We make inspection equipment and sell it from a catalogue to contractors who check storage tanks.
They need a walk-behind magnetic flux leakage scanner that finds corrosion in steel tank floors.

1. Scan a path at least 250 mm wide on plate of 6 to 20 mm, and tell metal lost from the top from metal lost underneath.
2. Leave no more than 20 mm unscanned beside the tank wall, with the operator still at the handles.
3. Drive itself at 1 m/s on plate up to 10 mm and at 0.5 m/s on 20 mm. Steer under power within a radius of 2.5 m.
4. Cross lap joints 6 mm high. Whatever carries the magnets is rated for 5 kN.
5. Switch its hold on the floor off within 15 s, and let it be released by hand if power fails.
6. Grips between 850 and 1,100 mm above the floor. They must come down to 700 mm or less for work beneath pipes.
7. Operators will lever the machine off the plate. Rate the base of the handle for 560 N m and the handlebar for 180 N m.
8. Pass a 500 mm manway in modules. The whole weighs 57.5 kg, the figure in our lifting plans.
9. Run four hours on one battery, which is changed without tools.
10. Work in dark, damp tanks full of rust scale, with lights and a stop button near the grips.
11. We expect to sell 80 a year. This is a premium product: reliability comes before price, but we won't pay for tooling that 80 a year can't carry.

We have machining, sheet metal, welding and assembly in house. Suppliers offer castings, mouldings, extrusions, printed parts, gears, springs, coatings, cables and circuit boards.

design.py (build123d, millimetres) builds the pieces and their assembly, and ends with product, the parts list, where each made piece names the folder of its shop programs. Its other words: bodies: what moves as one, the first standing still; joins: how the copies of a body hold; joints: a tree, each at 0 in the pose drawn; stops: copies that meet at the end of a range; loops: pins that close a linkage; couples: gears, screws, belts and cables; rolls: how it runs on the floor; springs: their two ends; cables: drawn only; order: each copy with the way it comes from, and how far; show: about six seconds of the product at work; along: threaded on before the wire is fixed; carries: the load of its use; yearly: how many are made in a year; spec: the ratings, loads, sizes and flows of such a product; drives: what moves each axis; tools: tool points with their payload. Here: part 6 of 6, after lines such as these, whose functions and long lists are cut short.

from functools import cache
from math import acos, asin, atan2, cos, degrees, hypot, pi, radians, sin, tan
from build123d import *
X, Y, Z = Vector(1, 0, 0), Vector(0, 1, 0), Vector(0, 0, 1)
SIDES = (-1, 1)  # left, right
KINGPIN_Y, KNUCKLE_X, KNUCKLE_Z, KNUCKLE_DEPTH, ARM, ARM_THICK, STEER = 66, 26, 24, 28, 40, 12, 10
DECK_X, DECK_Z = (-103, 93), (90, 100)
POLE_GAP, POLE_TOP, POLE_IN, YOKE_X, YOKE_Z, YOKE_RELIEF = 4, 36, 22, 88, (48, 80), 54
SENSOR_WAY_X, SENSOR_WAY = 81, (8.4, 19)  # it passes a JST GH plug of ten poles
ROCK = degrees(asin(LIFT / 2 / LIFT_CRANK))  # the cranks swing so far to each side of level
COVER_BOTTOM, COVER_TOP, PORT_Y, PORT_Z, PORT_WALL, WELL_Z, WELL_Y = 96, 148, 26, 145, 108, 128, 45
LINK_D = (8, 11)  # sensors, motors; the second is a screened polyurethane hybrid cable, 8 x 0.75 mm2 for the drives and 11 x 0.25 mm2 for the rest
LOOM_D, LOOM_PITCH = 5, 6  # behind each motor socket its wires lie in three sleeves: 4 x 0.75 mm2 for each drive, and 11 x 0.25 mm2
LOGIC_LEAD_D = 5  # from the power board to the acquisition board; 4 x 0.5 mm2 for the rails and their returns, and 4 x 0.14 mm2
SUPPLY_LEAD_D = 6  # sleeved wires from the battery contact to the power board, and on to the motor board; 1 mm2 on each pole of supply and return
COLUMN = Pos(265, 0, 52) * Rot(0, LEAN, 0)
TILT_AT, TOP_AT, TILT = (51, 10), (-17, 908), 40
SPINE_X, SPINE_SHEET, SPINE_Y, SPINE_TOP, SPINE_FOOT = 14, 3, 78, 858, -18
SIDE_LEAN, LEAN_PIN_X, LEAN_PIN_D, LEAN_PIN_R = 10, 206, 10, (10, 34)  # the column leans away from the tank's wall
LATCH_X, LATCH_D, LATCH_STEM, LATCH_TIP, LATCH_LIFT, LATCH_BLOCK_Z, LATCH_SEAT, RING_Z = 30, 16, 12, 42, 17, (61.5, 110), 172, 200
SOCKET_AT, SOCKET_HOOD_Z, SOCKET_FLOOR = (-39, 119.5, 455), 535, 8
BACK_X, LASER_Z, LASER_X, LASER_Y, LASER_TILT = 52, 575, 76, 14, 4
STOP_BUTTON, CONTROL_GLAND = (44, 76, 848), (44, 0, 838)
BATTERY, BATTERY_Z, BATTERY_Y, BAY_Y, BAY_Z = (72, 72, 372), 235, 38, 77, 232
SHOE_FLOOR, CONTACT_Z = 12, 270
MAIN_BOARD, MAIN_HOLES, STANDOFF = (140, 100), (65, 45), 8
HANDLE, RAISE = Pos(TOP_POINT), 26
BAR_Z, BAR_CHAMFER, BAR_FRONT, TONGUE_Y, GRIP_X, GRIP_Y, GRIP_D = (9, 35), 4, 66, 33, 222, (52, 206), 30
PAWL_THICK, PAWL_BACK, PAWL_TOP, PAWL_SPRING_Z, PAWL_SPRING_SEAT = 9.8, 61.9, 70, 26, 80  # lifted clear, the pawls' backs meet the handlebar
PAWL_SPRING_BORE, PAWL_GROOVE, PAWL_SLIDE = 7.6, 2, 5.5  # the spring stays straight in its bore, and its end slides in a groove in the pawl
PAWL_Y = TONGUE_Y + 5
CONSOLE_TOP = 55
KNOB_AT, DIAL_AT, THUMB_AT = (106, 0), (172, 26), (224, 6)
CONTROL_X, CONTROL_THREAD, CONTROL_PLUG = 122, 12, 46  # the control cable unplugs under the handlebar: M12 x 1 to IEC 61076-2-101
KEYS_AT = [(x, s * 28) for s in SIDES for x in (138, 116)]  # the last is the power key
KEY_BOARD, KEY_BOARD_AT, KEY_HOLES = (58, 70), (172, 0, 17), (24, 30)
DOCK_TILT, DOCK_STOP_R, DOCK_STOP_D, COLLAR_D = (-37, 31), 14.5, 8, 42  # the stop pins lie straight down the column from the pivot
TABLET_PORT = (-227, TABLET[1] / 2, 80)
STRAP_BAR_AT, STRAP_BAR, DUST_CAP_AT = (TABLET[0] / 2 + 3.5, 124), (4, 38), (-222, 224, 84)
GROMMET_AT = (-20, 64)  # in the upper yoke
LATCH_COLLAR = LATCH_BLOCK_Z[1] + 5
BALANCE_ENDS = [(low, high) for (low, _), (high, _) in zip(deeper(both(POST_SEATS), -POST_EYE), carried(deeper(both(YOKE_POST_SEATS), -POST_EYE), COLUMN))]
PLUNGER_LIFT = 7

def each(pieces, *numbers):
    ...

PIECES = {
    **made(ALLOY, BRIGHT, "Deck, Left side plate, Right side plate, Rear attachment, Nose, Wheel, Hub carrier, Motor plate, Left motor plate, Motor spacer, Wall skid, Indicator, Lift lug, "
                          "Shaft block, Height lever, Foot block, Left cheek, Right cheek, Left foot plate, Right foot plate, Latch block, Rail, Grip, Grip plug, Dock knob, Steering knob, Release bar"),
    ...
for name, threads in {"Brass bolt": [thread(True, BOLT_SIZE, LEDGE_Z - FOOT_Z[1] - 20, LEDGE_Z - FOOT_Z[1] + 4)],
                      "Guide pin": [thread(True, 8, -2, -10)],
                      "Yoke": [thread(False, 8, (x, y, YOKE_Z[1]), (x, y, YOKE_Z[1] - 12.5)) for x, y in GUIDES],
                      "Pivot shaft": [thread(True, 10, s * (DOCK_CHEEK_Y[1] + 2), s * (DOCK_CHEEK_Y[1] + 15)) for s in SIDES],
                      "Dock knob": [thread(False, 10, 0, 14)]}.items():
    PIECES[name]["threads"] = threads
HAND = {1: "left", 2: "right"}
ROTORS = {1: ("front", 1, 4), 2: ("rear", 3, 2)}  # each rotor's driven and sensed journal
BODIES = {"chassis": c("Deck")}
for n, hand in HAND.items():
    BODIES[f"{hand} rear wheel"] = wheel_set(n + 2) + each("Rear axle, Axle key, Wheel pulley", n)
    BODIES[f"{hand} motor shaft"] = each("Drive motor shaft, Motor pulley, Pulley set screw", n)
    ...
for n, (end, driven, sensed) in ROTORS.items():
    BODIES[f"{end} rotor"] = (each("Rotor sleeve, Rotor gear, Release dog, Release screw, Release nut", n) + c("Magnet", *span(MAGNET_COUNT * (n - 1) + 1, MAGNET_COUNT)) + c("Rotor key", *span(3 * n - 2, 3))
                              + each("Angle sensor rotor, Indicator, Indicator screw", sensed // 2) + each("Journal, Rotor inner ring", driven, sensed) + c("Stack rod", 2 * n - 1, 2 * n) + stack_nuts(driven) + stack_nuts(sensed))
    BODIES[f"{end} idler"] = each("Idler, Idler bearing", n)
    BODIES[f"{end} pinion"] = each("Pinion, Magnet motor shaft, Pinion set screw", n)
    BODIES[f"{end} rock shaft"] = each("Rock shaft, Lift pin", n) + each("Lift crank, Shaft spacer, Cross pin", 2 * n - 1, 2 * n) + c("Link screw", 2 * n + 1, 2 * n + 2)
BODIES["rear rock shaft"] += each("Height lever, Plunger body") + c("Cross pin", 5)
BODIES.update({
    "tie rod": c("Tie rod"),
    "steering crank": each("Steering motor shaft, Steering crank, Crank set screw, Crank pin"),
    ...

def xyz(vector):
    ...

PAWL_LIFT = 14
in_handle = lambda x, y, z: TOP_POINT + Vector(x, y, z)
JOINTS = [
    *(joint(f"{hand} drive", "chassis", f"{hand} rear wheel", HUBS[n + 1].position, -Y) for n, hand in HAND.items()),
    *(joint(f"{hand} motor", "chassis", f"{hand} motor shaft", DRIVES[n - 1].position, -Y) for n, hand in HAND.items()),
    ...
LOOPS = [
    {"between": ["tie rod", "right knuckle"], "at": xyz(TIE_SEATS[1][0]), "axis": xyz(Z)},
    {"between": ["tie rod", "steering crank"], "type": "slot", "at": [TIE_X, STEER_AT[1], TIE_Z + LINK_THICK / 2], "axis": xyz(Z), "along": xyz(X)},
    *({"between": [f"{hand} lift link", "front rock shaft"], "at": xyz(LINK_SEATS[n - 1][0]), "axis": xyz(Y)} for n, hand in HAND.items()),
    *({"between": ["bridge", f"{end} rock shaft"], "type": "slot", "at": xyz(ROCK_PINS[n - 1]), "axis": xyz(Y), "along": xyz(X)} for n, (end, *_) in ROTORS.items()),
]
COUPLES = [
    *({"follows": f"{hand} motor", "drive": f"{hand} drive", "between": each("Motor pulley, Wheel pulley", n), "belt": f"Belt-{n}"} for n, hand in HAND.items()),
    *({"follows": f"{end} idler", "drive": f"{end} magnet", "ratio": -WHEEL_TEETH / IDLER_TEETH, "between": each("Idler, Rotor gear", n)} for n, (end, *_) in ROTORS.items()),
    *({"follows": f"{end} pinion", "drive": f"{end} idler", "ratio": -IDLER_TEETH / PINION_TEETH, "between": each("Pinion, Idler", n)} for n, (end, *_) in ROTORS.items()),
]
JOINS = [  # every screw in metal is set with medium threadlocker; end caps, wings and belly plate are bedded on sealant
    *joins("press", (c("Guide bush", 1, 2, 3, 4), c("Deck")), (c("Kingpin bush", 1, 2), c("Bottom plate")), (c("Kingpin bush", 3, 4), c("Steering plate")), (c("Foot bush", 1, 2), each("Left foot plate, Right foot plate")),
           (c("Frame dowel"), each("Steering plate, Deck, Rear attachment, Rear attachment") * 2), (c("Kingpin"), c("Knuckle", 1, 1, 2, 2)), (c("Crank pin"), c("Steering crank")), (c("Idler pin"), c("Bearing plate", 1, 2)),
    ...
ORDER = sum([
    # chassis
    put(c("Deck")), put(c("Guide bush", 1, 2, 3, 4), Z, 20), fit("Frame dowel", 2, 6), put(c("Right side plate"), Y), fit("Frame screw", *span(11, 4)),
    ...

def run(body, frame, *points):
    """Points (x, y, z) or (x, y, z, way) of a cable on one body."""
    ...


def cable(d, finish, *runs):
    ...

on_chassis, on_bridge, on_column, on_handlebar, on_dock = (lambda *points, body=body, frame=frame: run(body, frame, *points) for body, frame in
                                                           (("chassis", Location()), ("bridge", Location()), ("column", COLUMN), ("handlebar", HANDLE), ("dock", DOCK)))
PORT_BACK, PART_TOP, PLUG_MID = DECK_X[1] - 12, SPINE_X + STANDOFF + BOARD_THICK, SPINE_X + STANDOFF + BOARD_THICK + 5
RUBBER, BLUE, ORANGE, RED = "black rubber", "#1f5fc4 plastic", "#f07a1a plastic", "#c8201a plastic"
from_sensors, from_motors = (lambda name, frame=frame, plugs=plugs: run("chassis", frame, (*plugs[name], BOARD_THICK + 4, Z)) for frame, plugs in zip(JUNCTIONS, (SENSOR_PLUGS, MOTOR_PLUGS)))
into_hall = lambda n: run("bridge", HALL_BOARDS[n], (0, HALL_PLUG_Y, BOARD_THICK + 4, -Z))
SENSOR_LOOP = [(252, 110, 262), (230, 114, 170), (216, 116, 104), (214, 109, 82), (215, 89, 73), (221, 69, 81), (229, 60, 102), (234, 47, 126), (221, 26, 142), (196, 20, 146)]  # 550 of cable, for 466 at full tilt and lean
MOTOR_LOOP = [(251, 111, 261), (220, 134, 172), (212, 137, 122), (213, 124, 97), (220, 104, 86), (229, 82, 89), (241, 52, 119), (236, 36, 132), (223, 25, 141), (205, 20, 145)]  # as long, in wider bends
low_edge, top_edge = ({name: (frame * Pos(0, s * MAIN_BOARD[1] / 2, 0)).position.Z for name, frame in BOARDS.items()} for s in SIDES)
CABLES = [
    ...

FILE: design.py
    cable(2.5, BLUE, from_sensors("front reluctance"), on_chassis((-17, -41, 131), (-22, -24, 143), (-42, -3, 140), (-70, 0, 136), (-90, 0, 117), (-87, 0, 97)), on_bridge((-SENSOR_WAY_X - 1, 0, 78, -Z)), into_hall(2)),
    cable(2.5, BLUE, from_sensors("front angle"), on_chassis((-20, -69, 127), (-40, -67, 130), (-58, -70, 119), (-63, -81, 111, -Y)),
          on_bridge((-68, -112, 96), (-68, -140, 93, -Y), (-66, -152, 79, -Z), (-58, -150.5, 56.8))),
    cable(2.5, BLUE, from_sensors("rear angle"), on_chassis((2, -64, 133), (-2, -28, 143.5, Y), (-22, 22, 143.5), (-42, 60, 136), (-58, 70, 121), (-63, 81, 113, Y)),
          on_bridge((-48, 93, 115, X), (50, 93, 113, X), (68, 114, 97), (68, 140, 93, Y), (66, 152, 79, -Z), (58, 150.5, 56.8))),
    *(cable(2.5, BLUE, from_sensors(f"{hand} encoder"), on_chassis((10 * s - 10, -60 + s, 131), (-40, -50 + s, 138), (-85, -60 + s, 131), (-134, -71, 110 + 2 * s, -X), (-158, -58, 106 + 2 * s), *lead, (-165, s * 22, 90, -Z), (-165, s * 23, 75)),
            run(f"{hand} knuckle", Location(), (-163, s * 38, 57))) for s, hand, lead in ((-1, "left", [(-165, -33, 104)]), (1, "right", [(-160, -20, 109, Y), (-163, 11, 104)]))),
    # link cables, from the column's sockets down its front to the head; their loops pay out as the column tilts and leans
    *(cable(d, RUBBER, on_column((SOCKET_AT[0], s * SOCKET_AT[1], SOCKET_AT[2] - 74, -Z), (-54, s * 118, 305)),
            on_chassis(*((x, s * y, z) for x, y, z in loop), (DECK_X[1] + 74, s * PORT_Y, PORT_Z, -X))) for s, d, loop in zip(SIDES, LINK_D, (SENSOR_LOOP, MOTOR_LOOP))),
    # column: battery, boards, sockets, stop button, laser and rear lamp; the heavy plugs lie flat at the boards' edges
    cable(SUPPLY_LEAD_D, RED, on_column((SPINE_X + 12, BATTERY_Y, CONTACT_Z, X), (39.5, BATTERY_Y, 275.5, X + Z), (45, BATTERY_Y, 289, Z), (PLUG_MID, BATTERY_Y, low_edge["power"], Z))),
    cable(SUPPLY_LEAD_D, RED, on_column((PLUG_MID, 40, top_edge["power"], Z), (PLUG_MID, 40, low_edge["motor"], Z))),
    cable(LOGIC_LEAD_D, RUBBER, on_column((PLUG_MID, -40, top_edge["power"], Z), (PLUG_MID, -42, 450, Z), (42, -58, 530, Z), (PLUG_MID + 4, -44, 612, Z), (PLUG_MID, -40, low_edge["acquisition"], Z))),
    cable(3, RUBBER, on_column((PART_TOP + 4, 0, top_edge["motor"] - 7, X), (42, 8, 594), (42, 24, 630), (PART_TOP + 4, 30, low_edge["acquisition"] + 7, -X))),
    *(cable(LOOM_D, ORANGE, on_column((PLUG_MID, MAIN_BOARD[0] / 2, 540 + by, Y), (20, 88, 537 + by), (-4, 93, 527 + by), (-31 - by / 2, 99, 507 + by), (SOCKET_AT[0] - by, SOCKET_AT[1], SOCKET_AT[2] + 12, -Z)))
      for by in (-LOOM_PITCH, 0, LOOM_PITCH)),
    cable(5, BLUE, on_column((PLUG_MID, -MAIN_BOARD[0] / 2, 695, -Y), (30, -88, 684), (38, -76, 655, -Z), (36, -72, 600), (32, -76, 560), (14, -88, 535), (-26, -95, 506), (-38, -112, 486), (SOCKET_AT[0], -SOCKET_AT[1], SOCKET_AT[2] + 12, -Z))),
    cable(3, RED, on_column((STOP_BUTTON[0] - 20, STOP_BUTTON[1], STOP_BUTTON[2] - 8, -Z), (28, 77, 800, -Z), (36, 76, 620, -Z), (44, 68, 520, -Z), (43, 64, 420, -Z), (PART_TOP + 4, 62, 395, -X))),
    *(cable(2.5, RUBBER, on_column((x, y, z, Z), (66, y / 2, 630), (BACK_X - 1, y / 5, 638, -X), (38, y / 2, 644), (PART_TOP + 4, y / 2, 647, -X))) for x, y, z in ((LASER_X - 2.5, -LASER_Y, LASER_Z + 36), (LASER_X, LASER_Y, LASER_Z + 22))),
    # control cable under the handlebar, and the console's wires
    cable(5, RUBBER, on_column((PART_TOP + 4, 0, 733, X), (38, 0, 756, Z), (22, 0, 815, Z), (36, 0, CONTROL_GLAND[2], X), (70, 0, CONTROL_GLAND[2], X)),
          on_handlebar((104, 0, -125), (140, 0, -100, Z), (CONTROL_X, 0, BAR_Z[0] - CONTROL_PLUG, Z))),
    cable(3, RUBBER, on_handlebar((CONTROL_X, 0, BAR_Z[0] + 12, Z), (135, 0, 36, X), (148, 0, KEY_BOARD_AT[2] + 6, -Z))),
    *(cable(1.5, RUBBER, on_handlebar((x, y, CONSOLE_TOP - 13.5, -Z), (x + (9 if x < to else -9), y * 0.8, 33), (to, y * 0.6, KEY_BOARD_AT[2] + 6, -Z))) for (x, y), to in
      [*((key, 157) for key in KEYS_AT), (KNOB_AT, 157), (DIAL_AT, 188)]),
    cable(1.5, RUBBER, on_handlebar((THUMB_AT[0] - 8, THUMB_AT[1], 43, -X), (198, 6, 38), (188, 4, KEY_BOARD_AT[2] + 6, -Z))),
    # tablet cable, through the upper yoke and the visor
    cable(5, RUBBER, on_column((PLUG_MID, 40, top_edge["acquisition"], Z), (PLUG_MID, 40, 758, Z), (12, 44, 787), (-17, 62, 822), (*GROMMET_AT, 856, Z), (*GROMMET_AT, 872, Z), (-32, 64, 905), (-52, 66, 920, -X)),
          on_dock((-110, 120, 2), (-128, 196, 30), (-150, 200, 72), (TABLET_PORT[0] + 24, TABLET_PORT[1] + 28.5, TABLET_PORT[2], -X))),
    cable(1, RUBBER, on_dock((TABLET_PORT[0] + 8, TABLET_PORT[1] - 1.5, 70, Y), (-216, 190, 70), (*DUST_CAP_AT, Y))),  # the dust cap's tether
]

FULL_FIELD, RELEASED, LATCHED = 90, {"column latch": LATCH_LIFT, "pawls": PAWL_LIFT}, {"column latch": 0, "pawls": 0}

product = {
    "name": "Tank floor scanner",
    "yearly": 80,
    "pieces": PIECES,
    "bodies": BODIES,
    "joins": JOINS,
    "joints": JOINTS,
    "loops": LOOPS,
    "couples": COUPLES,
    "stops": [{"joint": "height lever", "at": 0, "between": ["Guide pin-1", "Guide bush-1"]}, {"joint": "height lever", "at": round(2 * ROCK, 2), "between": ["Yoke-1", "Deck-1"]},
              {"joint": "column tilt", "at": 0, "between": ["Stop pin-1", "Left cheek-1"]}, {"joint": "column tilt", "at": TILT, "between": ["Stop pin-1", "Left cheek-1"]},
              *({"joint": "handlebar tilt", "at": at, "between": ["Handlebar stop pin-1", "Outer lug-1"]} for at in (0, RAISE)),
              *({"joint": "tablet tilt", "at": at, "between": ["Dock stop pin-2", "Dock cheek-1"]} for at in DOCK_TILT),
              *({"joint": "side lean", "at": s * SIDE_LEAN, "between": ["Lean pin-1", "Foot block-1"]} for s in SIDES), {"joint": "pawls", "at": PAWL_LIFT, "between": ["Pawl-1", "Handlebar-1"]},
              {"joint": "column latch", "at": 0, "between": ["Latch pin-1", "Latch block-1"]}, {"joint": "column latch", "at": LATCH_LIFT, "between": ["Latch pin-1", "Lower yoke-1"]}],
    "springs": [{"copy": "Latch spring-1", "from": ["latch pin", xyz((COLUMN * Pos(LATCH_X, 0, LATCH_COLLAR)).position)], "to": ["column", xyz((COLUMN * Pos(LATCH_X, 0, LATCH_SEAT)).position)]},
                *({"copy": f"Balance spring-{n}", "from": ["foot", xyz(low)], "to": ["column", xyz(high)]} for n, (low, high) in zip(HAND, BALANCE_ENDS)),
                *({"copy": f"Pawl spring-{n}", "from": ["pawls", xyz(in_handle(PAWL_BACK - PAWL_GROOVE, s * PAWL_Y, PAWL_SPRING_Z))], "to": ["handlebar", xyz(in_handle(PAWL_SPRING_SEAT, s * PAWL_Y, PAWL_SPRING_Z))]} for n, s in zip(HAND, SIDES))],
    "rolls": {"along": xyz(-X), "wheels": [["left front wheel", "Tyre-1"], ["right front wheel", "Tyre-2"], ["left drive", "Tyre-3"], ["right drive", "Tyre-4"]]},
    "drives": [*({"joint": f"{hand} drive", "by": each("Drive motor, Drive motor shaft", n), "rated": 6.3, "peak": 8, "speed": 1220} for n, hand in HAND.items()),
               {"joint": "steering", "by": each("Steering motor, Steering motor shaft"), "rated": 18, "peak": 30, "speed": 13, "brake": True},
               *({"joint": f"{end} magnet", "by": each("Magnet motor, Magnet motor shaft", n), "rated": 30, "peak": 40, "speed": 11, "brake": True} for n, (end, *_) in ROTORS.items())],
    "tools": [{"on": "Leakage tray-1", "at": [0, 0, POLE_GAP], "payload_kg": 0}],
    # Rails: pack 28.8 V, 15 A -> battery contact -> power board (15 A fuse).
    #   The power key, by way of key board and acquisition board, starts both converters; with it off, the relay is open too.
    #   Motor rail 28.8 V, 14 A, precharged through 47 ohms, then through the relay -> motor board. One contact of the stop button drops the relay;
    #   the other drops RUN, which turns the drives' bridges to braking in hardware. The motor board won't arm the relay again unless the rail has fallen.
    #   12 V, 3 A converter -> motor board's logic, headlights, tablet charging; all stay on after a stop.
    #   5 V, 3 A converter, set to 5.25 V for the drop in the leads -> acquisition board, Hall boards, encoders, angle sensors, laser, rear lamp, key board.
    #   In the sensor link and behind both its sockets, this rail and its return have cores of 0.34 mm2.
    # Motor board, by the orange link cable and the motor junction board: an H bridge each for the two drive motors (7 A, 9 A peak, on two poles a lead),
    #   the steering motor (0.8 A, 1.4 A peak) and the two magnet motors (1.5 A, 2 A peak); a switch for the headlights.
    #   Each of the drives' eight poles has a core of 0.75 mm2 all the way from board to motor, on the Micro-Fit plugs' 18 AWG terminals and the link's 8 A contacts; the other eleven have 0.25 mm2.
    #   The worms hold steering and magnets without power, and the release dogs let the field go by hand.
    #   The drives pull 268 N. Eddy drag and rolling take 160 N at 1 m/s on plate of 10, and 260 N at 0.5 m/s on plate of 20.
    # Acquisition board, by the blue link cable and the sensor junction board: four Hall boards, two wheel encoders and two magnet angle sensors; the steering's angle sensor shares its motor's cable.
    #   By its own cables: motor board, line laser, rear lamp, key board (three keys, power key, thumb button, steering knob, speed dial) and tablet.
    #   Its tilt sensor keeps the field on while the column is lowered, since the magnets then hold the head down.
    "cables": CABLES,
    "order": ORDER,

    "show": [{"light": True, "seconds": 0.2}, {"move": {"front magnet": FULL_FIELD, "rear magnet": FULL_FIELD}, "seconds": 0.6},
             {"move": {"side lean": SIDE_LEAN}, "seconds": 0.4}, {"move": {"roll": 300, "steering": STEER}, "seconds": 1},
             {"move": {"steering": 0, "side lean": 0, **RELEASED}, "seconds": 0.4}, {"move": {"column tilt": TILT, "handlebar tilt": RAISE, "tablet tilt": -25}, "seconds": 0.8}, {"move": LATCHED, "seconds": 0.2},
             {"move": {"roll": 600}, "seconds": 0.9},
             {"move": RELEASED, "seconds": 0.2}, {"move": {"column tilt": 0, "handlebar tilt": 0, "tablet tilt": 0}, "seconds": 0.8}, {"move": LATCHED, "seconds": 0.2},
             {"move": {"front magnet": 0, "rear magnet": 0, "plunger": PLUNGER_LIFT}, "seconds": 0.5},
             {"move": {"height lever": round(2 * ROCK, 2)}, "seconds": 0.5}, {"move": {"plunger": 0}, "seconds": 0.2}],
    "carries": [{"on": ["Yoke-1"], "newtons": 5000}],  # the bridge's rating; the magnets pull 3600 N on plate of 20
    # Watts and hours are the best case: plate of 6, the drives running a third of the time (42 W), headlights (8), 5 V rail (10), losses, and the tablet on its own cells.
    # On plate of 10, with the tablet charging, the mean is 110 W and a pack lasts 2.4 hours.
    "spec": {"grams": 57500, "size": [None, 510, None], "volts": 28.8, "watts": 65, "run_hours": 4,
             "loads": [{"joint": "column tilt", "newton_metres": 560}, {"joint": "handlebar tilt", "newton_metres": 180}]},  # levering the head off plate of 20 at full field
}
